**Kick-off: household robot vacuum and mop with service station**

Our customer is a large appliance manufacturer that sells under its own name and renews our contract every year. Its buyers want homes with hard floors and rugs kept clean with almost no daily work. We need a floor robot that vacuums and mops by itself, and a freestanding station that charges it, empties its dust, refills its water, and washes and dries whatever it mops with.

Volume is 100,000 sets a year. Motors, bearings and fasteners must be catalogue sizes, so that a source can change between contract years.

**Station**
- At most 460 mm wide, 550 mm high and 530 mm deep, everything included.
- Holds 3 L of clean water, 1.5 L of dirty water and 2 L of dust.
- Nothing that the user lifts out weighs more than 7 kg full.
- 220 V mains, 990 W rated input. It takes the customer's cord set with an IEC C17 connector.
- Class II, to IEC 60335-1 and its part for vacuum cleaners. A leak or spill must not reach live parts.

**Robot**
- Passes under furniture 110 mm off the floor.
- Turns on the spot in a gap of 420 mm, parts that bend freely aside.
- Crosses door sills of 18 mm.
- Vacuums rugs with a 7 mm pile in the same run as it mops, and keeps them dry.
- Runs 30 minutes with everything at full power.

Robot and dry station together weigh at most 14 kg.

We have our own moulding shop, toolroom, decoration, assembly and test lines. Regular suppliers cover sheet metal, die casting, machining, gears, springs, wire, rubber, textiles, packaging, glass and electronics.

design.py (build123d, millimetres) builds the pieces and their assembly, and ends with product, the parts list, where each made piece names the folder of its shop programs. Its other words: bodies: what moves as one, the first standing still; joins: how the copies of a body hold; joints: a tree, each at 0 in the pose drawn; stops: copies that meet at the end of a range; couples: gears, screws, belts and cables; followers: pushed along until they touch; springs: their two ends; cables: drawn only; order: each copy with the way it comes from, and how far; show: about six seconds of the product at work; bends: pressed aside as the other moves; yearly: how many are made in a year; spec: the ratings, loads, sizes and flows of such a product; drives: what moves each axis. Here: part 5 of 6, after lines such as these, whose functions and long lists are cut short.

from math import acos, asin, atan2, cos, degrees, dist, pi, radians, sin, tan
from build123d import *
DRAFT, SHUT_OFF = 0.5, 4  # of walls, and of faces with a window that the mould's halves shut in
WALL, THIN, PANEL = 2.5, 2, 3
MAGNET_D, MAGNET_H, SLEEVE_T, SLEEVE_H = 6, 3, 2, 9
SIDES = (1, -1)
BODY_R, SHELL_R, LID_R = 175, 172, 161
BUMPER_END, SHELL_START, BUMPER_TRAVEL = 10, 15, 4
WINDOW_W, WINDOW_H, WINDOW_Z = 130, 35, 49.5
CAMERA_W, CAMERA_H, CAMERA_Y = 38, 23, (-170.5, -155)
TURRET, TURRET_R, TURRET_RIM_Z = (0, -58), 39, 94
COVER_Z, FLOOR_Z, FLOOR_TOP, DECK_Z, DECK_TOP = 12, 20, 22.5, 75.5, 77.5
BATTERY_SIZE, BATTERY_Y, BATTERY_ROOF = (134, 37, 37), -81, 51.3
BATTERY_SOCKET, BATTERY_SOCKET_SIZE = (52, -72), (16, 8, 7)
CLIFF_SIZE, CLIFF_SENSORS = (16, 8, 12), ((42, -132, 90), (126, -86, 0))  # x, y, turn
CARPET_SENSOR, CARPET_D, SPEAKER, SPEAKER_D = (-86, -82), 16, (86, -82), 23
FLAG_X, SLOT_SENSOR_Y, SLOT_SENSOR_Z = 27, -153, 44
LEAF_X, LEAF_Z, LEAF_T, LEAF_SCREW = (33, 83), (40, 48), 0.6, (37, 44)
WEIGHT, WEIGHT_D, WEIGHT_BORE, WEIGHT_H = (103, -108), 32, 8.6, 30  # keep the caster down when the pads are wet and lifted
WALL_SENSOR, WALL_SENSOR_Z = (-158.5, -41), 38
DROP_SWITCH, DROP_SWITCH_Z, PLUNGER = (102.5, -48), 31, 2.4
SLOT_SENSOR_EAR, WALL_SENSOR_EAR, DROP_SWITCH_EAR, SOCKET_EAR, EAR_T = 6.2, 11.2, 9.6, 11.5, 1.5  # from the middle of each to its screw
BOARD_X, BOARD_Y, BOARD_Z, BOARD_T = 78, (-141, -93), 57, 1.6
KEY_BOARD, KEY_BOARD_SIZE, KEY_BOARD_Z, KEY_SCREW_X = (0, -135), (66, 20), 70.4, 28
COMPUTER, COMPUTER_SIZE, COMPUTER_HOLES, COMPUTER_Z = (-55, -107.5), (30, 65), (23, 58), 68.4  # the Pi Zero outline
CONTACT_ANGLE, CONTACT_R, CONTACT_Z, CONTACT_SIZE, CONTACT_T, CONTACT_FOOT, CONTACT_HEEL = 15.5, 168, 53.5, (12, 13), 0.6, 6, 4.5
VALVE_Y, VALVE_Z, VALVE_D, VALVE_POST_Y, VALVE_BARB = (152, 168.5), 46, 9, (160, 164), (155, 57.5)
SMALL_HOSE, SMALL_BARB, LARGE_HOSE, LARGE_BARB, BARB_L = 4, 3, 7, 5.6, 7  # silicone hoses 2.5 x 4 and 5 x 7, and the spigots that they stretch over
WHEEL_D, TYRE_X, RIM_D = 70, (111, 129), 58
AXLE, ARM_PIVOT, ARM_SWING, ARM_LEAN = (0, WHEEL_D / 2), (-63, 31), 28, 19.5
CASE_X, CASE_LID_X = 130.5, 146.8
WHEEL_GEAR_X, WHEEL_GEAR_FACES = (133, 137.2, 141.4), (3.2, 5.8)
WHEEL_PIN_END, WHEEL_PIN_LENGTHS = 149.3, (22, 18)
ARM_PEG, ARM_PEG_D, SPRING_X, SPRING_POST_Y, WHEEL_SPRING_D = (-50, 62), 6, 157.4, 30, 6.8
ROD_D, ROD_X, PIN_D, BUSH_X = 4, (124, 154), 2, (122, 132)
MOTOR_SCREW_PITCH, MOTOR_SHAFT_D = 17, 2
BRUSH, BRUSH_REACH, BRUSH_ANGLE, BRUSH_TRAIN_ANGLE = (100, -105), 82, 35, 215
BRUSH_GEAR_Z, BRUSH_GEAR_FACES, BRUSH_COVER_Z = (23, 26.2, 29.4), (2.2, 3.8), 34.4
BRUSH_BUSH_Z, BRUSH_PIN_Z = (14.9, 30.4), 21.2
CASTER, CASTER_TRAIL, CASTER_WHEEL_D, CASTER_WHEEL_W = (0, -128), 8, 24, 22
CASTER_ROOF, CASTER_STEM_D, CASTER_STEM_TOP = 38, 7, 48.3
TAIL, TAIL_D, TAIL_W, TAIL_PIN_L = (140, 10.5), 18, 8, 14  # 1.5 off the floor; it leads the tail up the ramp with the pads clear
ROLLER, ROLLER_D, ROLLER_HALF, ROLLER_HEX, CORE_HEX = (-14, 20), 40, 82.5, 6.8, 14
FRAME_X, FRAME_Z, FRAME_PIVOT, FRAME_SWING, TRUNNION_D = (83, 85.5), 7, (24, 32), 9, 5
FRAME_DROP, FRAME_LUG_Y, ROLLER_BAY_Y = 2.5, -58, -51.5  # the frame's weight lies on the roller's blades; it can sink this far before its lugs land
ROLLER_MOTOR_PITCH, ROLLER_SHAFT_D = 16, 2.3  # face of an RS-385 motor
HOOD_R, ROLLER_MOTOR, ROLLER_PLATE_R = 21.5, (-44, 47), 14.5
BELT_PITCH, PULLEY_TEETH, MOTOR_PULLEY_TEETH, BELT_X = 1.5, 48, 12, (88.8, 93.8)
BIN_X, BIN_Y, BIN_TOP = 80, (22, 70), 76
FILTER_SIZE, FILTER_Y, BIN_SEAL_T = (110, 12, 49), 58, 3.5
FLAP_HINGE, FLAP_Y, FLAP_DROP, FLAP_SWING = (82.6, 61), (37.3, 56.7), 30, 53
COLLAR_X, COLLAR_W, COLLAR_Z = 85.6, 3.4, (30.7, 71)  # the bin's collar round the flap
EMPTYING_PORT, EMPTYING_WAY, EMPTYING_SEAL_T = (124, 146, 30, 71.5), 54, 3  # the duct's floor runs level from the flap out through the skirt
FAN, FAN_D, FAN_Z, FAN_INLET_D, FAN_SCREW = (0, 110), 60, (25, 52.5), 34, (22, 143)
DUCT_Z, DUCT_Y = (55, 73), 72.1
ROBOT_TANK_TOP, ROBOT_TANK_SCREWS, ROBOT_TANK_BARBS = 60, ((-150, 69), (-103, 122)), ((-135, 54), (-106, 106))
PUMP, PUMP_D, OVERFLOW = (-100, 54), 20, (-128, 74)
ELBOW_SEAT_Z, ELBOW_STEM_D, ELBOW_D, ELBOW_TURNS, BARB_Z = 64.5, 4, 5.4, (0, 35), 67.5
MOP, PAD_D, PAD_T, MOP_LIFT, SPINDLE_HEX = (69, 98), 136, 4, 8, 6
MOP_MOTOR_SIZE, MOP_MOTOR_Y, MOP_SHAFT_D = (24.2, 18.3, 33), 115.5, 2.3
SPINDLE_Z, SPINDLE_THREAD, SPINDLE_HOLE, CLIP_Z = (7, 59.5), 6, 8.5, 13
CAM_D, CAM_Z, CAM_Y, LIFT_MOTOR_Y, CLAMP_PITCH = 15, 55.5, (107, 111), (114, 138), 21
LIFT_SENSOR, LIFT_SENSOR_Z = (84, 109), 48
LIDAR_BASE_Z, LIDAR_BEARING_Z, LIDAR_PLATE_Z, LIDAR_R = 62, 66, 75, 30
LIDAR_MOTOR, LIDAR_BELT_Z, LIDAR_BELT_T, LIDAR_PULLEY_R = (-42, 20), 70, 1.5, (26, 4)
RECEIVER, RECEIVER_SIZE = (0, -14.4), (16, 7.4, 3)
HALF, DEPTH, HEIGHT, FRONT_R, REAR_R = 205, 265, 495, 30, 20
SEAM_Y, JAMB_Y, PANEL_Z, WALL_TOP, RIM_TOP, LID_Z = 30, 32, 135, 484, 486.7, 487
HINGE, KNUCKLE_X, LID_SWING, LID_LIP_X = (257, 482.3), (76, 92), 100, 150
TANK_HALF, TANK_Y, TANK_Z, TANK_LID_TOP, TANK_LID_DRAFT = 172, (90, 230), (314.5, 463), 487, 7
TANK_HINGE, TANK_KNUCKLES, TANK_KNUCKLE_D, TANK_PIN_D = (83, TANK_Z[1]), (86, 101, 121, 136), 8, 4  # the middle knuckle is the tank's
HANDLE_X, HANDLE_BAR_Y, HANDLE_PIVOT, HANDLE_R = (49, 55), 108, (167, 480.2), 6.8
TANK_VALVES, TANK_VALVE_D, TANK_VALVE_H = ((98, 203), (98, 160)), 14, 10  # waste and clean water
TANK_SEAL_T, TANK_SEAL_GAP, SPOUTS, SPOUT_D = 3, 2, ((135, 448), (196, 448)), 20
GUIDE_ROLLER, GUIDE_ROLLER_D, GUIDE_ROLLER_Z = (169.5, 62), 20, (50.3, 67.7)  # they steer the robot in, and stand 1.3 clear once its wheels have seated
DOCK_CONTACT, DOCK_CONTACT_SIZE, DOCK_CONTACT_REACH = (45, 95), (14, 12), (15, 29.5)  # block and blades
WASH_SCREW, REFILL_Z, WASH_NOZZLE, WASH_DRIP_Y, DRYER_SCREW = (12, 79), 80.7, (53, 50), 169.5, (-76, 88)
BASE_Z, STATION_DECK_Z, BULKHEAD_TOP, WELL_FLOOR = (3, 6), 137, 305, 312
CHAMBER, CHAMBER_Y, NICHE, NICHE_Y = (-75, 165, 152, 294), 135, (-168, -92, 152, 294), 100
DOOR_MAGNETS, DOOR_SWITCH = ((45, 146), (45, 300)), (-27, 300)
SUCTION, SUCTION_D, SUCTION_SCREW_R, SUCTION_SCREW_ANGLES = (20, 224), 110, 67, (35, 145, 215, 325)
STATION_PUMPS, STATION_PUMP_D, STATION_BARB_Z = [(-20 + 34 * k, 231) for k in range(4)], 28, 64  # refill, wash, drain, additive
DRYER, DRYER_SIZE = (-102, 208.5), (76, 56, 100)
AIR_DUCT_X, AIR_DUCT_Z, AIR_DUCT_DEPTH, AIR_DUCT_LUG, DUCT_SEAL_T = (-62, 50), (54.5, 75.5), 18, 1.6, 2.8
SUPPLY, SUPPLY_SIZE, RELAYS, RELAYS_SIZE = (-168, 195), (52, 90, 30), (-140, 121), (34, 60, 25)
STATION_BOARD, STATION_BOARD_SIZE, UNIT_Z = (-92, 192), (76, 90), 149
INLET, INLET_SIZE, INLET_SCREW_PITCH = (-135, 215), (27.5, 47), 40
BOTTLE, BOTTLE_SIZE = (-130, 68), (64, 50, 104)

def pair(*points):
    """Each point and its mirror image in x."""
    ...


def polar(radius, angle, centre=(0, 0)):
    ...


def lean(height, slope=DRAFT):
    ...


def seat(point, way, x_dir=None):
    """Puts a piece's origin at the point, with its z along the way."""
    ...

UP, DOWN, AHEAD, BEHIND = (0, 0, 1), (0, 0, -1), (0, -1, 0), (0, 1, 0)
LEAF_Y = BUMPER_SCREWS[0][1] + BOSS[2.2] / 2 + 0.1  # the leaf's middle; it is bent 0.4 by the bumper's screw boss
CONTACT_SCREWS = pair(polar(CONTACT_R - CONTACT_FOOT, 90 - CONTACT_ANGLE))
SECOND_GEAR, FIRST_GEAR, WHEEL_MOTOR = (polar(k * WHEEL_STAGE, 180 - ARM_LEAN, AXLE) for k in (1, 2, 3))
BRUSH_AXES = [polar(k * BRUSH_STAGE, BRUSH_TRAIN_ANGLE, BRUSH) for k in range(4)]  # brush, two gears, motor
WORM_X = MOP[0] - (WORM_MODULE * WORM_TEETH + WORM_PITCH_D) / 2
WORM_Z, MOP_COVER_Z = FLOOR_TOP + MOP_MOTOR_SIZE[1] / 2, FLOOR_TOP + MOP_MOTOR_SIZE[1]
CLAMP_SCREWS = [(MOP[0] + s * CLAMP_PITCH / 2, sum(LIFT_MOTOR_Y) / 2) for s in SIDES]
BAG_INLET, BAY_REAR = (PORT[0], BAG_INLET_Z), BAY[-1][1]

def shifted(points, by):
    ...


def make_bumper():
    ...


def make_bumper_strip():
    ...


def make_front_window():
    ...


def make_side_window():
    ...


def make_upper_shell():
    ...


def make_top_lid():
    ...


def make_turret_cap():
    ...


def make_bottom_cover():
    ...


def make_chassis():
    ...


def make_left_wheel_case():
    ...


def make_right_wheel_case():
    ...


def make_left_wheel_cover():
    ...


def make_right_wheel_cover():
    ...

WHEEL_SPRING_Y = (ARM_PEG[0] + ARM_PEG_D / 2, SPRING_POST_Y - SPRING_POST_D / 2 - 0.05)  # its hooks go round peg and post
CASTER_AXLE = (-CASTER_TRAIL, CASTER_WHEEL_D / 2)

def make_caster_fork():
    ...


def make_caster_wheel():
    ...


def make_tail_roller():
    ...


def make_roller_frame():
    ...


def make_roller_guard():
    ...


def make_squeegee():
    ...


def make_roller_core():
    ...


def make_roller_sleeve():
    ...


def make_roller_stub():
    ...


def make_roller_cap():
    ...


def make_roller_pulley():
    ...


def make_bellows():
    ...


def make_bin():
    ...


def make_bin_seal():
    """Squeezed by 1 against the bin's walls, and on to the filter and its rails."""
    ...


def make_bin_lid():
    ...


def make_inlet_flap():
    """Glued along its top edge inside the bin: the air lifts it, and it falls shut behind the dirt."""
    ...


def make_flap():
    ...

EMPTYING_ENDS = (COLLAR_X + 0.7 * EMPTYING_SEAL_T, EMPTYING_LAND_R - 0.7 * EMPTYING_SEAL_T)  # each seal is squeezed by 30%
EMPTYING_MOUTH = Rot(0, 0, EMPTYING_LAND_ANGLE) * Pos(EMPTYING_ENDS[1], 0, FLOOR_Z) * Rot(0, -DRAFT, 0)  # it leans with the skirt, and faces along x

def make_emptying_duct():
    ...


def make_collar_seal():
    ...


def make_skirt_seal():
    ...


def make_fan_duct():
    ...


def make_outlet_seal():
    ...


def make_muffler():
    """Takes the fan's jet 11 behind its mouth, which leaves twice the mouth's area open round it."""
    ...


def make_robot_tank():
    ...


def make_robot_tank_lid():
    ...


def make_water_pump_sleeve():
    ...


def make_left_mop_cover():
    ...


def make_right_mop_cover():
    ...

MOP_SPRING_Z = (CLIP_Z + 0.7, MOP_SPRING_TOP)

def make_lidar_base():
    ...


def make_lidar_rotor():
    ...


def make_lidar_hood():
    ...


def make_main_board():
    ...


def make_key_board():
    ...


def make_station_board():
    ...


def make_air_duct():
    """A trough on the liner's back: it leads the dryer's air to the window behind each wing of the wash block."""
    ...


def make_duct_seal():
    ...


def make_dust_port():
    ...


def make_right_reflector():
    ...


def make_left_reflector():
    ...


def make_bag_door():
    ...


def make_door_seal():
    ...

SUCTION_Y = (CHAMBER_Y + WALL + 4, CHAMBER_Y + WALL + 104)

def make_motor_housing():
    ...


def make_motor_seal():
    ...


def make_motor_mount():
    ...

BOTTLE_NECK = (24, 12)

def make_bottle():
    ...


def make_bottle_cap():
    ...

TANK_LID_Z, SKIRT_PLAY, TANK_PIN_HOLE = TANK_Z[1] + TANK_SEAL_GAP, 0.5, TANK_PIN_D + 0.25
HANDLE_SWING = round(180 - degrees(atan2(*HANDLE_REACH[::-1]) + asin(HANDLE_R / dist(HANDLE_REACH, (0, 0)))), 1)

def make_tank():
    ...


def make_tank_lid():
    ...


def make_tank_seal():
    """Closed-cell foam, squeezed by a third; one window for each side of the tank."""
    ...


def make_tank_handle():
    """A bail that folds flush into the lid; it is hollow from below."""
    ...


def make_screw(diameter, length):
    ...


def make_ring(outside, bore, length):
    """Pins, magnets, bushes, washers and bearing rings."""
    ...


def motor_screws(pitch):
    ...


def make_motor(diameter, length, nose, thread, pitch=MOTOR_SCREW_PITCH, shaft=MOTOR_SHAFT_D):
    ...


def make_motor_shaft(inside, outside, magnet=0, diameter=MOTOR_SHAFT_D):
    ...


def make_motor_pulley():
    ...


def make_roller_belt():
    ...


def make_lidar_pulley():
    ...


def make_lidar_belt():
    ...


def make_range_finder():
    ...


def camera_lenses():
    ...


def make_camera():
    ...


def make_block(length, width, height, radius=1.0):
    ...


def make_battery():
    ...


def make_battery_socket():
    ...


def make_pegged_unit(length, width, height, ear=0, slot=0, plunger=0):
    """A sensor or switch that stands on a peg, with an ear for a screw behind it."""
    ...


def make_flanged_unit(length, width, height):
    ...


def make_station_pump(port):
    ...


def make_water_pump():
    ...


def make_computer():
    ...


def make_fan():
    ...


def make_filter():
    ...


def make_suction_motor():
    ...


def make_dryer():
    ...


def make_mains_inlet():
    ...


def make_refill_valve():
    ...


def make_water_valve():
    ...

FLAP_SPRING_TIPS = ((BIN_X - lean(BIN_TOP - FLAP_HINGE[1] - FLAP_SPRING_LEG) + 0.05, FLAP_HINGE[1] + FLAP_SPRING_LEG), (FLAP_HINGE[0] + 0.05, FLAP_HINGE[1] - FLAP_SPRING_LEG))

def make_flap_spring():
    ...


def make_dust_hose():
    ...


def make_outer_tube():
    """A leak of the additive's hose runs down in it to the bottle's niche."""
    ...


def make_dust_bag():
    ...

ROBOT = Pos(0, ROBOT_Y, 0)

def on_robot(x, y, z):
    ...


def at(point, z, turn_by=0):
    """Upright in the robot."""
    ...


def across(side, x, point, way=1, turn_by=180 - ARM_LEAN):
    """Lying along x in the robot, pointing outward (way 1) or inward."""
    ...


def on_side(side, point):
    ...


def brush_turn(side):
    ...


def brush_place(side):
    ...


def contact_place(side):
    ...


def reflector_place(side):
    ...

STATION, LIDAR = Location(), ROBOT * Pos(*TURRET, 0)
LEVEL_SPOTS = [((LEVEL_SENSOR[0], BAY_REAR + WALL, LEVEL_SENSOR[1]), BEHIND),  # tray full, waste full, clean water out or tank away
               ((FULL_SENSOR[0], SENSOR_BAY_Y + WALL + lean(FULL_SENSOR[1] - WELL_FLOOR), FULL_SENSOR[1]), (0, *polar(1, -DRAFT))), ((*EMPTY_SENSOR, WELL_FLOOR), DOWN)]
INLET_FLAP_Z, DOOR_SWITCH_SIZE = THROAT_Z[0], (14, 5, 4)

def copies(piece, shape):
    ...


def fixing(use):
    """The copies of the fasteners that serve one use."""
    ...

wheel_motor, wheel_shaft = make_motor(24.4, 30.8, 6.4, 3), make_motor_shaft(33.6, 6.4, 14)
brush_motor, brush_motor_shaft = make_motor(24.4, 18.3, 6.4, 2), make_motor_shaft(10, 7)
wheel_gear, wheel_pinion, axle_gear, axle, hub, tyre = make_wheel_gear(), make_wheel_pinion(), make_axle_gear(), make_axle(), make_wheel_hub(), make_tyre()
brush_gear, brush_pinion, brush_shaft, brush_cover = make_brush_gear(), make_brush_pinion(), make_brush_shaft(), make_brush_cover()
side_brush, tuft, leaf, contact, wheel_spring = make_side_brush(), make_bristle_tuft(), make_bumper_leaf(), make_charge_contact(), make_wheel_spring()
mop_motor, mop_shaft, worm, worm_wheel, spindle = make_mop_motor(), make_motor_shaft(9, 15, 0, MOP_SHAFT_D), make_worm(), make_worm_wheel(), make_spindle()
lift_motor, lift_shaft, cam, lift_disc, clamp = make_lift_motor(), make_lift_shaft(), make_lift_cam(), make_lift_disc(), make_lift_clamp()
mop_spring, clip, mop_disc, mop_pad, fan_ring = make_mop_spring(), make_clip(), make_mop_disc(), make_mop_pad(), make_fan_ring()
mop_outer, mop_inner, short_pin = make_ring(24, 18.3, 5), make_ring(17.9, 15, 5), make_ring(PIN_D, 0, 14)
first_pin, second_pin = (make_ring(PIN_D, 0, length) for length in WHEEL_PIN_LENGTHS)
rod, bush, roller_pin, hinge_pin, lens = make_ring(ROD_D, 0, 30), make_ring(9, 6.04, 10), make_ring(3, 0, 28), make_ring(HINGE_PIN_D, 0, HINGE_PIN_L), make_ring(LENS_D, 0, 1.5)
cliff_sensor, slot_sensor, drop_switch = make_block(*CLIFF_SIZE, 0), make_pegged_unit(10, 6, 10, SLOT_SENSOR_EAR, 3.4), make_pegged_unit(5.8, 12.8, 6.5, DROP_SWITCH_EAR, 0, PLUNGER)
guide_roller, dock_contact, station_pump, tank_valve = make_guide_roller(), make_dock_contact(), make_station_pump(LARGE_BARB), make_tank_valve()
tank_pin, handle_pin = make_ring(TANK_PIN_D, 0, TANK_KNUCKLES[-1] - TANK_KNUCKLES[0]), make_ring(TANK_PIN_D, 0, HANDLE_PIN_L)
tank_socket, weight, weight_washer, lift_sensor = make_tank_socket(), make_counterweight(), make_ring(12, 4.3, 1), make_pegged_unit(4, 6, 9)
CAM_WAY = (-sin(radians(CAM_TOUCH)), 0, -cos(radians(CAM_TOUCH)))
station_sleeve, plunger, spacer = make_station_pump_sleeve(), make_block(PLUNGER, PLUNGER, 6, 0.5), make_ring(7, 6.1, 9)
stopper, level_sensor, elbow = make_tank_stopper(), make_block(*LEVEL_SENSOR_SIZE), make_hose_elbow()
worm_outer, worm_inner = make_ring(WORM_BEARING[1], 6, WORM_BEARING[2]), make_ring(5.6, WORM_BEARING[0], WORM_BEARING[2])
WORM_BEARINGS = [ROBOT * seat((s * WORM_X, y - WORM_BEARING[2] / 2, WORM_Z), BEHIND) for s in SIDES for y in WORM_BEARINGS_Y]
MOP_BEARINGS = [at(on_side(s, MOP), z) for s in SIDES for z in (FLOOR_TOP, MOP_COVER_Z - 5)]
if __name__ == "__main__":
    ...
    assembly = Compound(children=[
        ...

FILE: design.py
        make_air_duct(),  # Air duct-1
        seat((AIR_DUCT_X[0] - DUCT_SEAL_T, 0, 0), (1, 0, 0), BEHIND) * make_duct_seal(),  # Duct seal-1
        make_dust_port(),  # Dust port-1
        reflector_place(1) * make_right_reflector(),  # Right reflector-1
        reflector_place(-1) * make_left_reflector(),  # Left reflector-1
        *[Pos(*p, GUIDE_ROLLER_Z[0] + 0.2) * guide_roller for p in pair(GUIDE_ROLLER)],  # Guide roller
        *[Pos(*p, sum(GUIDE_ROLLER_Z) / 2 - 14) * roller_pin for p in pair(GUIDE_ROLLER)],  # Roller pin
        *[seat((x, BAY_REAR, z), AHEAD, (1, 0, 0)) * dock_contact for x, z in pair(DOCK_CONTACT)],  # Dock contact
        *[Pos(*p, BASE_Z[1]) * station_pump for p in STATION_PUMPS[:3]],  # Station pump
        Pos(*STATION_PUMPS[3], BASE_Z[1]) * make_station_pump(SMALL_BARB),  # Dosing pump-1
        *[Pos(*p, BASE_Z[1]) * station_sleeve for p in STATION_PUMPS],  # Station pump sleeve
        Pos(*DRYER, BASE_Z[1]) * make_dryer(),  # Dryer-1
        Pos(*SUPPLY, UNIT_Z) * make_flanged_unit(*SUPPLY_SIZE),  # Power supply-1
        Pos(*RELAYS, UNIT_Z) * Rot(0, 0, 90) * make_flanged_unit(*RELAYS_SIZE),  # Relay unit-1
        Pos(*STATION_BOARD, UNIT_Z) * make_station_board(),  # Station board-1
        seat((INLET[0], DEPTH, INLET[1]), BEHIND, (1, 0, 0)) * make_mains_inlet(),  # Mains inlet-1
        seat((SUCTION[0], SUCTION_Y[0], SUCTION[1]), BEHIND) * make_suction_motor(),  # Suction motor-1
        seat((SUCTION[0], CHAMBER_Y + WALL, SUCTION[1]), BEHIND) * make_motor_seal(),  # Motor seal-1
        seat((SUCTION[0], SUCTION_Y[1], SUCTION[1]), BEHIND) * make_motor_mount(),  # Motor mount-1
        make_motor_housing(),  # Motor housing-1
        make_dust_hose(),  # Dust hose-1
        make_outer_tube(),  # Outer tube-1
        make_dust_bag(),  # Dust bag-1
        make_bag_door(),  # Bag door-1
        seat((0, JAMB_Y + 5, 0), AHEAD, (1, 0, 0)) * make_door_seal(),  # Door seal-1
        seat((DOOR_SWITCH[0], JAMB_Y + WALL, DOOR_SWITCH[1]), BEHIND, (1, 0, 0)) * make_block(*DOOR_SWITCH_SIZE),  # Door switch-1
        Pos(*BOTTLE, NICHE[2] + 0.4) * make_bottle(),  # Additive bottle-1
        Pos(*BOTTLE, NICHE[2] + 0.4 + BOTTLE_SIZE[2] + BOTTLE_NECK[1]) * make_bottle_cap(),  # Bottle cap-1
        make_tank(),  # Tank-1
        make_tank_lid(),  # Tank lid-1
        make_tank_handle(),  # Tank handle-1
        Pos(0, 0, TANK_LID_Z - TANK_SEAL_T) * make_tank_seal(),  # Tank seal-1
        *[seat((TANK_HALF - lean(TANK_Z[1] - z), y, z), (1, 0, 0), BEHIND) * stopper for y, z in SPOUTS],  # Tank stopper
        *[seat((s * TANK_KNUCKLES[0], *TANK_HINGE), (s, 0, 0)) * tank_pin for s in SIDES],  # Tank hinge pin
        *[seat((s * HANDLE_X[0], *HANDLE_PIVOT), (s, 0, 0)) * handle_pin for s in SIDES],  # Handle pin
        *[Pos(*p, TANK_Z[0]) * tank_valve for p in TANK_VALVES],  # Tank valve
        *[Pos(*p, WELL_FLOOR) * tank_socket for p in TANK_VALVES],  # Tank socket
        Pos(*TANK_VALVES[1], 0) * make_water_valve(),  # Water valve-1
        *[seat(point, way, (1, 0, 0)) * level_sensor for point, way in LEVEL_SPOTS],  # Level sensor

        ROBOT * make_chassis(),  # Chassis-1
        ROBOT * make_upper_shell(),  # Upper shell-1
        ROBOT * make_top_lid(),  # Top lid-1
        LIDAR * make_turret_cap(),  # Turret cap-1
        ROBOT * make_bottom_cover(),  # Bottom cover-1
        ROBOT * make_bumper(),  # Bumper-1
        ROBOT * make_bumper_strip(),  # Bumper strip-1
        ROBOT * make_front_window(),  # Front window-1
        ROBOT * make_side_window(),  # Side window-1
        *[ROBOT * seat((s * LEAF_X[0], LEAF_Y, LEAF_Z[0]), (0, -s, 0), (s, 0, 0)) * leaf for s in SIDES],  # Bumper leaf
        *[at(p, SLOT_SENSOR_Z) * slot_sensor for p in pair((FLAG_X, SLOT_SENSOR_Y))],  # Bumper sensor
        ROBOT * make_camera(),  # Camera-1
        *[ROBOT * seat((x, CAMERA_Y[0] + 2.5, z), AHEAD) * lens for x, z in camera_lenses()],  # Lens
        *[at(c, FLOOR_TOP, c[2]) * cliff_sensor for c in pair(*CLIFF_SENSORS)],  # Cliff sensor
        *[at(p, DROP_SWITCH_Z) * drop_switch for p in pair(DROP_SWITCH)],  # Drop switch
        *[at(p, DROP_SWITCH_Z + 3) * plunger for p in pair(DROP_SWITCH)],  # Drop switch plunger
        at(WALL_SENSOR, WALL_SENSOR_Z) * make_pegged_unit(7, 16, 10, WALL_SENSOR_EAR),  # Wall sensor-1
        at(CARPET_SENSOR, FLOOR_TOP) * make_ring(CARPET_D, 0, 10),  # Carpet sensor-1
        at(SPEAKER, FLOOR_TOP) * make_ring(SPEAKER_D, 0, 7),  # Speaker-1
        at((0, BATTERY_Y), COVER_Z + THIN) * make_battery(),  # Battery-1
        at(BATTERY_SOCKET, BATTERY_ROOF) * make_battery_socket(),  # Battery socket-1
        *[at(p, DECK_Z - WEIGHT_H) * weight for p in pair(WEIGHT)],  # Counterweight
        *[at(p, DECK_Z - WEIGHT_H - 1) * weight_washer for p in pair(WEIGHT)],  # Weight washer
        at((0, 0), BOARD_Z) * make_main_board(),  # Main board-1
        at((0, 0), COMPUTER_Z) * make_computer(),  # Computer-1
        at(KEY_BOARD, KEY_BOARD_Z) * make_key_board(),  # Key board-1
        *[contact_place(s) * contact for s in SIDES],  # Charge contact
        *[at(p, CONTACT_Z + CONTACT_T) * make_ring(5.6, 3.2, 1) for p in CONTACT_SCREWS],  # Ring terminal

        ROBOT * make_left_wheel_case(),  # Left wheel case-1
        ROBOT * make_right_wheel_case(),  # Right wheel case-1
        ROBOT * make_left_wheel_cover(),  # Left wheel cover-1
        ROBOT * make_right_wheel_cover(),  # Right wheel cover-1
        *[across(s, CASE_X, WHEEL_MOTOR, 1, 90 - ARM_LEAN) * wheel_motor for s in SIDES],  # Wheel motor
        *[across(s, CASE_X, WHEEL_MOTOR) * wheel_shaft for s in SIDES],  # Wheel motor shaft
        *[across(s, WHEEL_GEAR_X[0] - 0.1, WHEEL_MOTOR) * wheel_pinion for s in SIDES],  # Wheel pinion
        *[across(s, x, p) * wheel_gear for s in SIDES for x, p in zip(WHEEL_GEAR_X, (FIRST_GEAR, SECOND_GEAR))],  # Wheel gear
        *[across(s, WHEEL_PIN_END, FIRST_GEAR, -1) * first_pin for s in SIDES],  # First gear pin
        *[across(s, WHEEL_PIN_END, SECOND_GEAR, -1) * second_pin for s in SIDES],  # Second gear pin
        *[across(s, WHEEL_GEAR_X[2], AXLE) * axle_gear for s in SIDES],  # Axle gear
        *[across(s, TYRE_X[0], AXLE) * axle for s in SIDES],  # Axle
        *[across(s, BUSH_X[0], AXLE) * bush for s in SIDES],  # Axle bush
        *[across(s, BUSH_X[1] + 0.2, AXLE) * spacer for s in SIDES],  # Axle spacer
        *[across(s, TYRE_X[0], AXLE) * hub for s in SIDES],  # Wheel hub
        *[across(s, TYRE_X[0], AXLE) * tyre for s in SIDES],  # Tyre
        *[across(s, ROD_X[0], ARM_PIVOT) * rod for s in SIDES],  # Arm rod
        *[ROBOT * seat((s * SPRING_X, WHEEL_SPRING_Y[0], ARM_PEG[1]), BEHIND) * wheel_spring for s in SIDES],  # Wheel spring

        *[at(on_side(s, BRUSH), 0, brush_turn(s)) * brush_shaft for s in SIDES],  # Brush shaft
        *[at(on_side(s, BRUSH_AXES[k]), BRUSH_GEAR_Z[k - 1] + sum(BRUSH_GEAR_FACES), brush_turn(s)) * Rot(180, 0, 0) * brush_gear for s in SIDES for k in (1, 2)],  # Brush gear
        *[at(on_side(s, BRUSH_AXES[k]), BRUSH_PIN_Z) * short_pin for s in SIDES for k in (1, 2)],  # Brush gear pin
        *[at(p, BRUSH_BUSH_Z[0]) * make_ring(10, 7.04, 8) for p in pair(BRUSH)],  # Lower brush bush
        *[at(p, BRUSH_BUSH_Z[1]) * make_ring(7, 4.05, 5) for p in pair(BRUSH)],  # Upper brush bush
        *[at(on_side(s, BRUSH_AXES[3]), BRUSH_GEAR_Z[2], brush_turn(s)) * brush_pinion for s in SIDES],  # Brush pinion
        *[at(on_side(s, BRUSH), BRUSH_COVER_Z, brush_turn(s)) * brush_cover for s in SIDES],  # Brush cover
        *[at(on_side(s, BRUSH_AXES[3]), BRUSH_COVER_Z + THIN, brush_turn(s) + 90) * Rot(180, 0, 0) * brush_motor for s in SIDES],  # Brush motor
        *[at(on_side(s, BRUSH_AXES[3]), BRUSH_COVER_Z + THIN) * Rot(180, 0, 0) * brush_motor_shaft for s in SIDES],  # Brush motor shaft
        *[brush_place(s) * side_brush for s in SIDES],  # Side brush
        *[brush_place(s) * tuft for s in SIDES],  # Bristle tuft
        at(CASTER, 0) * make_caster_fork(),  # Caster fork-1
        across(1, 0, (CASTER[1] + CASTER_AXLE[0], CASTER_AXLE[1])) * make_caster_wheel(),  # Caster wheel-1
        across(1, -14, (CASTER[1] + CASTER_AXLE[0], CASTER_AXLE[1])) * roller_pin,  # Roller pin-3
        at(CASTER, CASTER_STEM_TOP) * make_ring(9, 4.3, 0.8),  # Caster washer-1
        across(1, 0, TAIL) * make_tail_roller(),  # Tail roller-1
        across(1, -TAIL_PIN_L / 2, TAIL) * make_ring(3, 0, TAIL_PIN_L),  # Tail pin-1

        ROBOT * make_roller_frame(),  # Roller frame-1
        ROBOT * make_roller_guard(),  # Roller guard-1
        across(1, 0, (0, 0), 1, 0) * make_squeegee(),  # Squeegee-1
        across(1, 0, ROLLER, 1, 0) * make_roller_core(),  # Roller core-1
        across(1, 0, ROLLER, 1, 0) * make_roller_sleeve(),  # Roller sleeve-1
        across(-1, ROLLER_HALF - 1.5, ROLLER, 1, 0) * make_roller_stub(),  # Roller stub-1
        across(-1, FRAME_X[0] - 0.2, ROLLER, 1, 180) * make_roller_cap(),  # Roller cap-1
        across(-1, FRAME_X[0], ROLLER) * make_ring(7, 4.05, 5),  # Roller bush-1
        across(1, BELT_X[0] - 0.1, ROLLER, 1, 0) * make_roller_pulley(),  # Roller pulley-1
        across(1, FRAME_X[0] + 0.5, ROLLER) * make_ring(16, 11, 5),  # Roller bearing outer-1
        across(1, FRAME_X[0] + 0.5, ROLLER) * make_ring(10.6, 8, 5),  # Roller bearing inner-1
        across(1, FRAME_X[0], ROLLER_MOTOR, 1, 45) * make_motor(27.7, 38, 10, 2.5, ROLLER_MOTOR_PITCH, ROLLER_SHAFT_D),  # Roller motor-1
        across(1, FRAME_X[0], ROLLER_MOTOR) * make_motor_shaft(10, 11.8, 0, ROLLER_SHAFT_D),  # Roller motor shaft-1

        across(1, BELT_X[0] - 0.1, ROLLER_MOTOR) * make_motor_pulley(),  # Motor pulley-1
        ROBOT * make_roller_belt(),  # Roller belt-1
        ROBOT * make_bellows(),  # Bellows-1

        ROBOT * make_bin(),  # Bin-1
        ROBOT * make_bin_lid(),  # Bin lid-1
        at((0, 0), BIN_TOP - BIN_SEAL_T) * make_bin_seal(),  # Bin seal-1
        at((0, FILTER_Y), FLOOR_TOP + THIN) * make_filter(),  # Filter-1
        ROBOT * seat((0, BIN_Y[0] + THIN + lean(BIN_TOP - INLET_FLAP_Z), INLET_FLAP_Z), (0, *polar(1, DRAFT)), (-1, 0, 0)) * make_inlet_flap(),  # Inlet flap-1
        ROBOT * make_flap(),  # Flap-1
        ROBOT * make_flap_spring(),  # Flap spring-1
        ROBOT * seat((FLAP_HINGE[0], sum(FLAP_Y) / 2 - 13, FLAP_HINGE[1]), BEHIND) * make_ring(PIN_D, 0, 26),  # Flap pin-1
        at((0, 0), 0, EMPTYING_WAY) * make_emptying_duct(),  # Emptying duct-1
        ROBOT * seat((EMPTYING_ENDS[0], sum(FLAP_Y) / 2, sum(COLLAR_Z) / 2 - 0.1), (-1, 0, 0), BEHIND) * make_collar_seal(),  # Collar seal-1
        ROBOT * EMPTYING_MOUTH * seat((0, 0, sum(COLLAR_Z) / 2 - 0.1 - FLOOR_Z), (1, 0, 0), BEHIND) * make_skirt_seal(),  # Skirt seal-1
        at(FAN, FAN_Z[0]) * make_fan(),  # Fan-1
        *[at(FAN, z) * fan_ring for z in (FLOOR_TOP, FAN_Z[1])],  # Fan ring
        ROBOT * make_fan_duct(),  # Fan duct-1
        ROBOT * seat((0, DUCT_Y, sum(DUCT_Z) / 2), AHEAD, (1, 0, 0)) * make_outlet_seal(),  # Outlet seal-1
        ROBOT * seat((0, VALVE_POST_Y[0] - 0.1, FLOOR_TOP), AHEAD, (1, 0, 0)) * make_muffler(),  # Muffler-1
        ROBOT * make_robot_tank(),  # Robot tank-1
        ROBOT * make_robot_tank_lid(),  # Robot tank lid-1
        *[at(p, ELBOW_SEAT_Z, turn_by) * elbow for p, turn_by in zip(ROBOT_TANK_BARBS, ELBOW_TURNS)],  # Hose elbow
        at(PUMP, FLOOR_TOP) * make_water_pump(),  # Water pump-1
        at(PUMP, FLOOR_TOP) * make_water_pump_sleeve(),  # Water pump sleeve-1
        ROBOT * make_refill_valve(),  # Refill valve-1

        ROBOT * make_left_mop_cover(),  # Left mop cover-1
        ROBOT * make_right_mop_cover(),  # Right mop cover-1
        *[ROBOT * seat((s * WORM_X, MOP_MOTOR_Y, WORM_Z), AHEAD, (1, 0, 0)) * mop_motor for s in SIDES],  # Mop motor
        *[ROBOT * seat((s * WORM_X, MOP_MOTOR_Y, WORM_Z), AHEAD) * mop_shaft for s in SIDES],  # Mop motor shaft
        *[ROBOT * seat((s * WORM_X, MOP[1], WORM_Z), BEHIND, (-s, 0, 0)) * worm for s in SIDES],  # Worm
        *[place * worm_outer for place in WORM_BEARINGS],  # Worm bearing outer
        *[place * worm_inner for place in WORM_BEARINGS],  # Worm bearing inner
        *[at(p, 0) * worm_wheel for p in pair(MOP)],  # Worm wheel
        *[place * mop_outer for place in MOP_BEARINGS],  # Mop bearing outer
        *[place * mop_inner for place in MOP_BEARINGS],  # Mop bearing inner
        *[at(p, 0) * spindle for p in pair(MOP)],  # Spindle
        *[at(p, CLIP_Z) * clip for p in pair(MOP)],  # Spindle clip
        *[at(p, MOP_SPRING_Z[0]) * mop_spring for p in pair(MOP)],  # Mop spring
        *[at(p, SPINDLE_Z[1]) * lift_disc for p in pair(MOP)],  # Lift disc
        *[ROBOT * seat((s * MOP[0], LIFT_MOTOR_Y[0], CAM_Z), AHEAD, (1, 0, 0)) * lift_motor for s in SIDES],  # Lift motor
        *[ROBOT * seat((s * MOP[0], LIFT_MOTOR_Y[0], CAM_Z), AHEAD, CAM_WAY) * lift_shaft for s in SIDES],  # Lift motor shaft
        *[ROBOT * seat((s * MOP[0], CAM_Y[1], CAM_Z), AHEAD, CAM_WAY) * cam for s in SIDES],  # Lift cam
        *[at((s * MOP[0], CLAMP_SCREWS[0][1]), CAM_Z + 5) * clamp for s in SIDES],  # Lift clamp
        *[at(p, LIFT_SENSOR_Z) * lift_sensor for p in pair(LIFT_SENSOR)],  # Lift sensor
        *[at(p, 0) * mop_disc for p in pair(MOP)],  # Mop disc
        *[at(p, 0) * mop_pad for p in pair(MOP)],  # Mop pad

        LIDAR * make_lidar_base(),  # Lidar base-1
        LIDAR * make_lidar_rotor(),  # Lidar rotor-1
        LIDAR * make_lidar_hood(),  # Lidar hood-1
        at(TURRET, LIDAR_PLATE_Z + THIN) * make_range_finder(),  # Range finder-1
        at(TURRET, LIDAR_BEARING_Z) * make_ring(32, 24.3, 7),  # Lidar bearing outer-1
        at(TURRET, LIDAR_BEARING_Z) * make_ring(23.8, 20, 7),  # Lidar bearing inner-1
        at(TURRET, LIDAR_BEARING_Z + 4.5) * make_ring(15, 6, 2.5),  # Fixed coil-1
        at(TURRET, LIDAR_PLATE_Z - 1.6) * make_ring(15, 6, 1.6),  # Turning coil-1
        LIDAR * Pos(*RECEIVER, LIDAR_PLATE_Z + THIN) * make_block(*RECEIVER_SIZE),  # Coil receiver-1
        LIDAR * Pos(*LIDAR_MOTOR, LIDAR_BASE_Z) * Rot(0, 0, 65) * make_motor(24.4, 10.5, 6.4, 2),  # Lidar motor-1
        LIDAR * Pos(*LIDAR_MOTOR, LIDAR_BASE_Z) * make_motor_shaft(8, 10.4),  # Lidar motor shaft-1
        LIDAR * Pos(*LIDAR_MOTOR, LIDAR_BELT_Z) * make_lidar_pulley(),  # Lidar pulley-1
        at(TURRET, LIDAR_BELT_Z) * make_lidar_belt(),  # Lidar belt-1

        *copies("Small screw", make_screw(2.2, 9.5)),  # Small screw
        *copies("Short screw", make_screw(2.2, 6.5)),  # Short screw
        *copies("Screw", make_screw(2.9, 9.5)),  # Screw
        *copies("Large screw", make_screw(3.5, 13)),  # Large screw
        *copies("Wheel motor screw", make_screw(3, 5)),  # Wheel motor screw
        *copies("Roller motor screw", make_screw(2.5, 5)),  # Roller motor screw
        *copies("Fine screw", make_screw(2, 4)),  # Fine screw
        *copies("Spindle screw", make_screw(3, 6)),  # Spindle screw
        *copies("Dryer screw", make_screw(3, 10)),  # Dryer screw
        *copies("Magnet", make_ring(MAGNET_D, 0, MAGNET_H)),  # Magnet
    ])


# ================================================================ product
WHITE, BLACK, GREY, NATURAL = "#ebe8e2 plastic", "#1b1a19 plastic", "#55565a plastic", "#f1eee2 plastic"
MADE = {  # material and finish: pieces
    ("ABS V0", WHITE): ["Base", "Right wall", "Left wall", "Rear cover", "Bulkhead", "Deck"],
    ("ABS", WHITE): ["Ramp", "Front panel", "Tank well", "Tank", "Tank lid", "Tank handle", "Bag door", "Hose shaft",
                     "Chassis", "Upper shell", "Bottom cover"],
    ("PC-ABS", WHITE): ["Station lid", "Top lid", "Turret cap", "Bumper", "Bumper strip"],
    ("ABS V0", BLACK): ["Bay liner"],
    ("ABS", BLACK): ["Wash tray", "Wash block", "Lidar base", "Lidar rotor", "Lidar hood", "Fan duct", "Emptying duct", "Roller guard"],
    ("ABS", GREY): ["Oval insert", "Wheel hub", "Roller core", "Flap", "Mop disc", "Lift clamp", "Left mop cover", "Right mop cover"],
    ("ABS V0", GREY): ["Brush cover", "Air duct"],
    ("PC", BLACK): ["Front window", "Side window"],
    ("PC", "#e4e4e2 plastic"): ["Right reflector", "Left reflector"],
    ("PC", "clear"): ["Bin", "Bin lid"],
    ("PP", NATURAL): ["Robot tank", "Robot tank lid"],
    ("PP V0", GREY): ["Motor housing"],
    ("HDPE", NATURAL): ["Additive bottle"],
    ("PA6-GF30", BLACK): ["Left wheel case", "Right wheel case", "Left wheel cover", "Right wheel cover", "Roller frame"],
    ("PA6", BLACK): ["Caster wheel", "Roller cap"],
    ("PA6", NATURAL): ["Wheel pinion", "Axle gear", "Brush pinion", "Brush shaft", "Lift disc"],
    ("acetal (POM)", NATURAL): ["Wheel gear", "Brush gear", "Worm wheel", "Lift cam", "Roller pulley", "Roller stub"],
    ("acetal (POM)", BLACK): ["Caster fork", "Guide roller", "Tail roller"],
    ("rubber NR", "black rubber"): ["Tyre"],
    ("rubber EPDM", "black rubber"): ["Dust port", "Bellows", "Motor mount", "Water pump sleeve", "Station pump sleeve", "Bottle cap",
                                      "Squeegee", "Inlet flap", "Refill spout", "Tank stopper"],
    ("TPE", "#3d3f44 rubber"): ["Roller sleeve"],
    ("TPE", "black rubber"): ["Side brush"],
    ("foam", "dark grey foam"): ["Bin seal", "Fan ring", "Outlet seal", "Muffler", "Door seal", "Motor seal", "Tank seal", "Duct seal", "Collar seal", "Skirt seal"],
    ("felt", "light grey felt"): ["Mop pad"],
    ("cold-heading steel C10C", "zinc steel"): ["Axle"],
    ("sintered steel", "blackened steel"): ["Counterweight"],
    ("stainless steel 420", "stainless steel"): ["Spindle"],
    ("brass C360", "brass"): ["Worm"],
    ("brass C260", "nickel"): ["Charge contact"],
    ("stainless spring steel 301", "stainless steel"): ["Bumper leaf"],
    ("stainless steel 304", "stainless steel"): ["Mop spring", "Wheel spring"],
    ("FR4", "green"): ["Main board", "Key board", "Station board"],
}
STANDARD = {  # the bearings are sealed, and the metric screws have a locking patch
    "Small screw": "TAPPING 2.2x9.5", "Short screw": "TAPPING 2.2x6.5", "Screw": "TAPPING 2.9x9.5", "Large screw": "TAPPING 3.5x13",
    "Wheel motor screw": "ISO7045 M3x5", "Roller motor screw": "ISO7045 M2.5x5", "Fine screw": "ISO7045 M2x4", "Spindle screw": "ISO7045 M3x6",
    "Dryer screw": "ISO7045 M3x10", "Magnet": "MAGNET 6x3", "Caster washer": "ISO7089 M4", "Spindle clip": "DIN6799 4",
    "First gear pin": f"ISO2338 2x{WHEEL_PIN_LENGTHS[0]}", "Second gear pin": f"ISO2338 2x{WHEEL_PIN_LENGTHS[1]}", "Brush gear pin": "ISO2338 2x14",
    **{f"{use} bearing {ring}": f"BEARING {size}" for use, size in (("Roller", 688), ("Mop", 6802), ("Worm", 684), ("Lidar", 6804)) for ring in ("inner", "outer")},
}


def unit(name, grams, finish="black plastic", **more):
    return {"bought": name, "grams": grams, "finish": finish, **more}


def motor(piece, name, grams, thread=None, spacing=MOTOR_SCREW_PITCH):
    pitch = {2: 0.4, 2.5: 0.45, 3: 0.5}
    threads = [{"male": False, "d": thread, "pitch": pitch[thread], "from": [x, y, 0], "to": [x, y, -3.5]} for x, y in motor_screws(spacing)] if thread else []
    return {piece: unit(name, grams, "zinc steel", material="steel", threads=threads), f"{piece} shaft": {"bought": name, "finish": "stainless steel", "material": "steel"}}


dryer_thread = [DRYER_SCREW[0] - DRYER[0], -DRYER_SIZE[1] / 2, DRYER_SCREW[1] - BASE_Z[1]]
UNITS = {
    **motor("Wheel motor", "DC motor 370, 14.4 V 4 W, 5300 rpm, knurled shaft, with magnet disc and Hall encoder", 56, 3),
    **motor("Brush motor", "DC motor 320, 14.4 V 1.5 W, 7900 rpm, knurled shaft", 28, 2),
    **motor("Roller motor", "DC motor 385, 14.4 V 12 W, 6000 rpm", 75, 2.5, ROLLER_MOTOR_PITCH),
    **motor("Mop motor", "DC motor 285, 14.4 V 9 W, 7200 rpm", 48),
    **motor("Lift motor", "N20 gear motor 12 V 1 W, 298:1", 11),
    **motor("Lidar motor", "DC motor 300, 5 V 0.4 W, 2000 rpm", 20, 2),
    "Fan": unit("brushless suction blower 14.4 V 60 W, 10000 Pa, with driver", 180),
    "Battery": unit("lithium-ion battery pack 4S2P 14.4 V 5.2 Ah with protection board and thermistor", 400, "#d9541e plastic"),
    "Battery socket": unit("blade socket for battery packs, four poles, 15 A", 1.5),
    "Computer": unit("Linux single-board computer 65 x 30, quad core, 1 GB, 8 GB eMMC, MIPI camera port, Wi-Fi with its own antenna, 5 V 3 W", 14, "green plastic"),
    "Camera": unit("MIPI camera module with colour camera, depth sensor and lamp, 3.3 V 1 W", 22),
    "Lens": unit("cover lens 6 x 1.5", 0.1, "#5a5f66 plastic", material="glass"),
    "Range finder": unit("laser range finder module 5 V 1 W", 25),
    "Fixed coil": unit("rotary transformer 15 mm with optical data link", 3, "copper"),
    "Turning coil": unit("rotary transformer 15 mm with optical data link", 2, "copper"),
    "Coil receiver": unit("inductive power receiver module with rectifier and regulator, 5 V 2 W", 0.8, "green plastic"),
    "Cliff sensor": unit("infrared cliff sensor 3.3 V", 3),
    "Bumper sensor": unit("slot photo-interrupter 3.3 V", 1),
    "Drop switch": unit("microswitch 30 V 0.1 A", 1),
    "Drop switch plunger": unit("microswitch 30 V 0.1 A", 0.05, "white plastic"),
    "Lift sensor": unit("reflective photo sensor 3.3 V", 0.5),
    "Wall sensor": unit("infrared distance sensor 3.3 V", 3),
    "Carpet sensor": unit("ultrasonic carpet sensor 3.3 V", 4),
    "Speaker": unit("speaker 8 ohm 1 W", 8),
    "Ring terminal": unit("ring terminal 3.2", 0.15, "tin", material="copper"),
    "Water pump": unit("diaphragm pump 12 V 1.5 W", 35, "white plastic"),
    "Refill valve": unit("check valve 9 x 16.5 with panel flanges, two ears and elbow barb, bore 3", 1, "white plastic"),
    "Hose elbow": unit("barbed elbow for hose 2.5, stem 4", 0.2, "white plastic"),
    "Filter": unit("pleated HEPA filter 110 x 49 x 12", 16, "white paper"),
    "Bristle tuft": unit("nylon bristle tuft 44", 0.5, material="PA6"),
    "Hinge pin": unit("grooved pin ISO 8745 3 x 26", 1.4, "stainless steel", material="stainless steel"),
    "Tank hinge pin": unit("grooved pin ISO 8745 4 x 50", 4.9, "stainless steel", material="stainless steel"),
    "Handle pin": unit("grooved pin ISO 8745 4 x 10", 1, "stainless steel", material="stainless steel"),
    "Tail pin": unit("grooved pin ISO 8745 3 x 14", 0.8, "stainless steel", material="stainless steel"),
    "Roller pin": unit("grooved pin ISO 8745 3 x 28", 1.6, "stainless steel", material="stainless steel"),
    "Flap pin": unit("grooved pin ISO 8745 2 x 26", 0.6, "stainless steel", material="stainless steel"),
    "Flap spring": unit("torsion spring 0.3 x 3.4, 6 coils, legs 9, free 60 degrees wider", 0.05, "stainless steel", material="stainless steel", flexible=True),
    "Weight washer": unit("large washer ISO 7093 M4", 0.8, "zinc steel", material="steel"),
    "Arm rod": unit("grooved pin ISO 8745 4 x 30", 3, "stainless steel", material="stainless steel"),
    "Axle spacer": unit("spacer sleeve 6.1 x 7 x 9", 0.7, "stainless steel", material="stainless steel"),
    "Axle bush": unit("sintered bronze bush 6 x 9 x 10", 2.5, "bronze", material="sintered bronze"),
    "Lower brush bush": unit("sintered bronze bush 7 x 10 x 8", 2.2, "bronze", material="sintered bronze"),
    "Upper brush bush": unit("sintered bronze bush 4 x 7 x 5", 1, "bronze", material="sintered bronze"),
    "Roller bush": unit("sintered bronze bush 4 x 7 x 5", 1, "bronze", material="sintered bronze"),
    "Motor pulley": unit("timing pulley 1.5GT, 12 teeth, bore 2.3", 1, "brass", material="brass"),
    "Roller belt": unit("timing belt 1.5GT, 85 teeth, 5 wide", 1, "black rubber", material="rubber"),
    "Lidar pulley": unit("belt pulley 8, bore 2", 0.5, "white plastic"),
    "Lidar belt": unit("square rubber belt 1.5 x 190", 0.6, "black rubber", material="rubber"),
    "Suction motor": unit("vacuum motor 220 V 800 W, double insulated, with thermal cut-out", 1100, "zinc steel"),
    "Dryer": unit("blower with PTC heater 220 V 120 W, thermostat and thermal fuse", 280,
                  threads=[{"male": False, "d": 3, "pitch": 0.5, "from": dryer_thread, "to": [dryer_thread[0], dryer_thread[1] + 8, dryer_thread[2]]}]),
    "Station pump": unit("diaphragm pump 24 V 5 W for water or air", 75, "white plastic"),
    "Dosing pump": unit("peristaltic pump 24 V 3 W, shut at rest", 60, "white plastic"),
    "Water valve": unit("solenoid valve 24 V 3 W, normally closed, push-fit inlet 6 with O-ring, hose barb", 35, "white plastic"),
    "Drain socket": unit("push-in socket 7 with O-ring and elbow barb", 2, "grey plastic"),
    "Door switch": unit("reed switch in a case 14 x 5 x 4, for 24 V 0.5 A", 0.5),
    "Power supply": unit("enclosed power supply 220 V to 24 V 65 W, class II", 200),
    "Relay unit": unit("enclosed relay unit, two channels 250 V 10 A, coils 24 V", 70),
    "Mains inlet": unit("IEC C18 mains inlet with fuse 6.3 A and switch", 22),
    "Dock contact": unit("spring contact block, four blades, 5 mm travel, 5 A", 4, "nickel"),
    "Tank valve": unit("self-closing tank valve 14 x 10 with lip seal", 3, "grey plastic"),
    "Tank socket": unit("tank valve socket with opening pin and hose barb", 2, "grey plastic"),
    "Level sensor": unit("capacitive through-wall level sensor 5 V", 2),
    "Dust hose": unit("suction hose, bore 32", 70, "black rubber", material="rubber"),
    "Outer tube": unit("silicone rubber tube 8 x 11, 80 Shore A, 250 long", 14, "black rubber", material="rubber"),
    "Dust bag": unit("dust bag 2.5 L with collar", 30, "white fabric", material="fabric"),
}
PIECES = {name: {"folder": name.lower().replace(" ", "_"), "material": material, "finish": finish} for (material, finish), names in MADE.items() for name in names}
PIECES |= {name: {"bought": size} for name, size in STANDARD.items()} | UNITS
PIECES["Bumper leaf"]["flexible"] = True
PIECES["Spindle"]["threads"] = [{"male": False, "d": 3, "pitch": 0.5, "from": [0, 0, SPINDLE_Z[1]], "to": [0, 0, SPINDLE_Z[1] - SPINDLE_THREAD]}]


def n(piece, *numbers):
    return [f"{piece}-{k}" for k in numbers]


def one(*pieces):
    return [f"{piece}-1" for piece in pieces]


def hinge(name, on, point, axis, **more):
    return {"name": name, "type": "hinge", "on": on, "moves": name, "at": point, "axis": list(axis), **more}


def put(names, way=None, travel=None, **more):
    names = [names] if isinstance(names, str) else names
    return {"put": names, **({"from": list(way), "travel": travel} if way else {}), **more}


def group(name, *steps):
    return {"group": name, "steps": list(steps)}


X, MINUS_X = (1, 0, 0), (-1, 0, 0)
bodies = {"station": ["Base-1"], "robot": [
    *one("Chassis", "Upper shell", "Turret cap", "Bottom cover", "Camera", "Wall sensor", "Carpet sensor", "Speaker", "Battery", "Battery socket", "Main board",
         "Computer", "Key board", "Bin", "Bin lid", "Bin seal", "Inlet flap", "Filter", "Flap pin", "Flap spring", "Fan", "Fan duct", "Outlet seal", "Muffler", "Robot tank", "Robot tank lid",
         "Water pump", "Water pump sleeve", "Refill valve", "Left mop cover", "Right mop cover", "Lidar base", "Lidar bearing inner", "Fixed coil", "Lidar motor", "Lidar belt",
         "Emptying duct", "Collar seal", "Skirt seal", "Tail pin"),
    *[c for piece in ("Bumper leaf", "Bumper sensor", "Drop switch", "Charge contact", "Ring terminal", "Arm rod", "Wheel spring", "Brush cover", "Brush motor",
                      "Lower brush bush", "Upper brush bush", "Fan ring", "Mop motor", "Lift motor", "Lift clamp", "Lift sensor", "Counterweight", "Weight washer", "Hose elbow") for c in n(piece, 1, 2)],
    *n("Lens", 1, 2, 3), *[c for piece in ("Cliff sensor", "Brush gear pin", "Mop bearing outer", "Worm bearing outer") for c in n(piece, 1, 2, 3, 4)],
    *[c for use in ("clamps", "turret", "keys", "computer", "leaves", "shell", "cover", "brush covers", "mop covers", "camera", "board", "duct", "tank", "contacts", "lidar",
                    "left brush motor", "right brush motor", "lidar motor", "shell magnets", "weights", "sensors", "socket", "valve", "emptying duct") for c in fixing(use)]],
    "top lid": ["Top lid-1", *fixing("lid magnets")],
    "lid": one("Station lid"),
    "handle": ["Tank handle-1", *n("Handle pin", 1, 2)],
    "tail roller": one("Tail roller"),
    "bumper": [*one("Bumper", "Bumper strip", "Front window", "Side window"), *fixing("strip")],
    "caster": [*one("Caster fork", "Caster washer"), "Roller pin-3", *fixing("caster")],
    "caster wheel": one("Caster wheel"),
    "roller frame": [*one("Roller frame", "Roller guard", "Squeegee", "Roller cap", "Roller bush", "Roller bearing outer", "Roller motor", "Roller belt", "Bellows"), *fixing("roller motor")],
    "roller": one("Roller core", "Roller sleeve", "Roller stub", "Roller pulley", "Roller bearing inner"),
    "roller rotor": one("Roller motor shaft", "Motor pulley"),
    "flap": one("Flap"),
    "lidar": [*one("Lidar rotor", "Lidar hood", "Range finder", "Lidar bearing outer", "Turning coil", "Coil receiver"), *fixing("range finder"), *fixing("hood")],
    "lidar rotor": one("Lidar motor shaft", "Lidar pulley"),
}
joints = [
    {"name": "travel", "type": "slide", "on": "station", "moves": "robot", "at": on_robot(0, *AXLE), "axis": list(AHEAD), "range": [0, 300], "loose": True},
    hinge("lid", "station", [0, *HINGE], MINUS_X, range=[0, LID_SWING]),
    hinge("handle", "station", [0, *HANDLE_PIVOT], MINUS_X, range=[0, HANDLE_SWING], after={"lid": LID_SWING}, holds_by="hand"),
    # The play of its pegs also lets the bumper swing a little to either side
    {"name": "bumper", "type": "slide", "on": "robot", "moves": "bumper", "at": on_robot(0, -BODY_R, WINDOW_Z), "axis": list(BEHIND), "range": [0, BUMPER_TRAVEL]},
    # Magnets hold the top lid; it is lifted off to reach the bin.
    {"name": "top lid", "type": "slide", "on": "robot", "moves": "top lid", "at": on_robot(0, 0, DECK_TOP), "axis": list(UP), "range": [0, 60], "loose": True},
    hinge("caster", "robot", on_robot(*CASTER, CASTER_ROOF + 5), UP),
    hinge("caster wheel", "caster", on_robot(0, CASTER[1] + CASTER_AXLE[0], CASTER_AXLE[1]), X),
    hinge("tail roller", "robot", on_robot(0, *TAIL), X),
    hinge("roller frame", "robot", on_robot(0, *FRAME_PIVOT), MINUS_X, range=[-FRAME_DROP, FRAME_SWING], lifted=True, holds_by="load"),  # on a flat floor the roller carries it at 0
    hinge("roller", "roller frame", on_robot(0, *ROLLER), X),
    hinge("roller rotor", "roller frame", on_robot(FRAME_X[0], *ROLLER_MOTOR), X),
    hinge("flap", "robot", on_robot(FLAP_HINGE[0], sum(FLAP_Y) / 2, FLAP_HINGE[1]), AHEAD, range=[0, FLAP_SWING], holds_by="load"),
    hinge("lidar", "robot", on_robot(*TURRET, LIDAR_BELT_Z), UP),
    hinge("lidar rotor", "robot", on_robot(*shifted([LIDAR_MOTOR], TURRET)[0], LIDAR_BASE_Z), UP),
]
stops = [
    {"joint": "lid", "at": 0, "between": one("Station lid", "Tank well")},
    {"joint": "lid", "at": LID_SWING, "between": one("Station lid", "Tank well")},
    *[{"joint": "handle", "at": angle, "between": one("Tank handle", "Tank lid")} for angle in (0, HANDLE_SWING)],
    {"joint": "bumper", "at": 0, "between": one("Bumper strip", "Chassis")},
    {"joint": "bumper", "at": BUMPER_TRAVEL, "between": one("Bumper strip", "Chassis")},
    {"joint": "roller frame", "at": -FRAME_DROP, "between": one("Roller frame", "Chassis")},
    {"joint": "roller frame", "at": FRAME_SWING, "between": one("Roller frame", "Upper shell")},
    {"joint": "flap", "at": 0, "between": one("Flap", "Bin")},
    {"joint": "flap", "at": FLAP_SWING, "between": one("Flap", "Emptying duct")},
]
couples = [
    {"follows": "roller rotor", "drive": "roller", "between": one("Motor pulley", "Roller pulley"), "belt": "Roller belt-1"},
    {"follows": "lidar rotor", "drive": "lidar", "between": one("Lidar pulley", "Lidar rotor"), "belt": "Lidar belt-1"},
]
drives = [
    {"joint": "roller", "by": one("Roller motor", "Roller motor shaft"), "rated": 0.07, "peak": 0.17, "speed": 9000},
    {"joint": "lidar", "by": one("Lidar motor", "Lidar motor shaft"), "rated": 0.005, "peak": 0.015, "speed": 1800},
]
PUMPS = n("Station pump", 1, 2, 3) + one("Dosing pump")
joins = [
    *[[c, "Tank well-1", "press"] for c in n("Hinge pin", 1, 2)], one("Oval insert", "Right wall") + ["press"], one("Ramp", "Base") + ["snap"],
    one("Wash tray", "Bay liner") + ["rests"], one("Dust port", "Bay liner") + ["press"],
    *[[c, "Bay liner-1", "glue"] for c in one("Right reflector", "Left reflector", "Level sensor")],
    *[[c, "Bay liner-1", "press"] for c in n("Roller pin", 1, 2) + n("Dock contact", 1, 2)],
    *[[c, "Bay liner-1", "press"] for c in one("Refill spout", "Drain socket")], one("Duct seal", "Air duct") + ["glue"], one("Door switch", "Bulkhead") + ["glue"],
    *[[c, "Tank well-1", "glue"] for c in n("Level sensor", 2, 3)], ["Water valve-1", "Tank socket-2", "press"],
    *[[f"Station pump sleeve-{k}", holder, "press"] for k, pump in enumerate(PUMPS, 1) for holder in ("Base-1", pump)], one("Water pump sleeve", "Water pump") + ["press"],
    one("Motor seal", "Bulkhead") + ["glue"], one("Motor mount", "Suction motor") + ["press"], one("Dust hose", "Dust port") + ["press"], one("Dust hose", "Bulkhead") + ["press"], one("Outer tube", "Bulkhead") + ["press"],
    one("Dust bag", "Bulkhead") + ["press"], one("Door seal", "Bag door") + ["glue"], one("Additive bottle", "Bulkhead") + ["rests"], one("Bottle cap", "Additive bottle") + ["press"],
    one("Tank", "Tank well") + ["rests"], one("Tank lid", "Tank") + ["snap"], one("Tank seal", "Tank lid") + ["glue"], *[[c, "Tank-1", "press"] for c in n("Tank stopper", 1, 2)],
    *[[c, holder, "press"] for piece, holder in (("Tank hinge pin", "Tank lid-1"), ("Handle pin", "Tank handle-1")) for c in n(piece, 1, 2)],
    *[[c, holder, "glue"] for piece, holder in (("Tank valve", "Tank-1"), ("Tank socket", "Tank well-1")) for c in n(piece, 1, 2)],
    *[[c, f"{holder}-1", "glue"] for use, holder in (("bulkhead magnets", "Bulkhead"), ("panel magnets", "Front panel"), ("door magnets", "Bag door"),
                                                    ("shell magnets", "Upper shell"), ("lid magnets", "Top lid")) for c in fixing(use)],
    *[[a, b, "magnet"] for a, b in zip(fixing("bulkhead magnets"), fixing("panel magnets") + fixing("door magnets"))],
    *[[c, "Bumper-1", "glue"] for c in one("Front window", "Side window")], *[[c, "Camera-1", "press"] for c in n("Lens", 1, 2, 3)],
    *[[c, "Chassis-1", "glue"] for c in one("Carpet sensor", "Speaker")],  # on adhesive gaskets
    *[[c, "Chassis-1", "press"] for c in ["Water pump sleeve-1", *n("Cliff sensor", 1, 2, 3, 4), *n("Brush gear pin", 1, 2, 3, 4),
                                          *n("Mop bearing outer", 1, 3), *n("Arm rod", 1, 2), *n("Lower brush bush", 1, 2)]],
    ["Roller pin-3", "Caster fork-1", "press"], one("Tail pin", "Chassis") + ["press"], one("Roller guard", "Roller frame") + ["snap"], one("Squeegee", "Roller guard") + ["glue"], one("Roller sleeve", "Roller core") + ["press"],
    one("Roller stub", "Roller core") + ["press"], one("Roller bush", "Roller cap") + ["press"], one("Roller bearing outer", "Roller frame") + ["press"],
    one("Roller bearing inner", "Roller pulley") + ["press"], one("Motor pulley", "Roller motor shaft") + ["press"], one("Bellows", "Roller frame") + ["press"],
    one("Bin seal", "Bin lid") + ["glue"], one("Bin lid", "Bin") + ["snap"], one("Inlet flap", "Bin") + ["glue"], one("Flap pin", "Bin") + ["press"], one("Bin", "Chassis") + ["rests"],
    one("Fan ring", "Chassis") + ["glue"], ["Fan ring-2", "Fan-1", "glue"],
    *[one(seal, "Emptying duct") + ["glue"] for seal in ("Collar seal", "Skirt seal")],
    one("Outlet seal", "Fan duct") + ["glue"], one("Muffler", "Chassis") + ["glue"], one("Robot tank lid", "Robot tank") + ["weld"],
    *[[c, "Robot tank lid-1", "press"] for c in n("Hose elbow", 1, 2)],
    one("Lidar bearing inner", "Lidar base") + ["press"], one("Lidar bearing outer", "Lidar rotor") + ["press"], one("Fixed coil", "Lidar base") + ["glue"],
    one("Turning coil", "Lidar rotor") + ["glue"], one("Coil receiver", "Lidar rotor") + ["glue"], one("Lidar pulley", "Lidar motor shaft") + ["press"],
]
springs = [{"copy": "Flap spring-1", **{end: [body, on_robot(x, sum(FLAP_Y) / 2, z)] for end, body, (x, z) in zip(("from", "to"), ("robot", "flap"), FLAP_SPRING_TIPS)}}]
followers, wheel_steps, brush_steps, mop_steps, cloth_steps = [], [], [], [], []
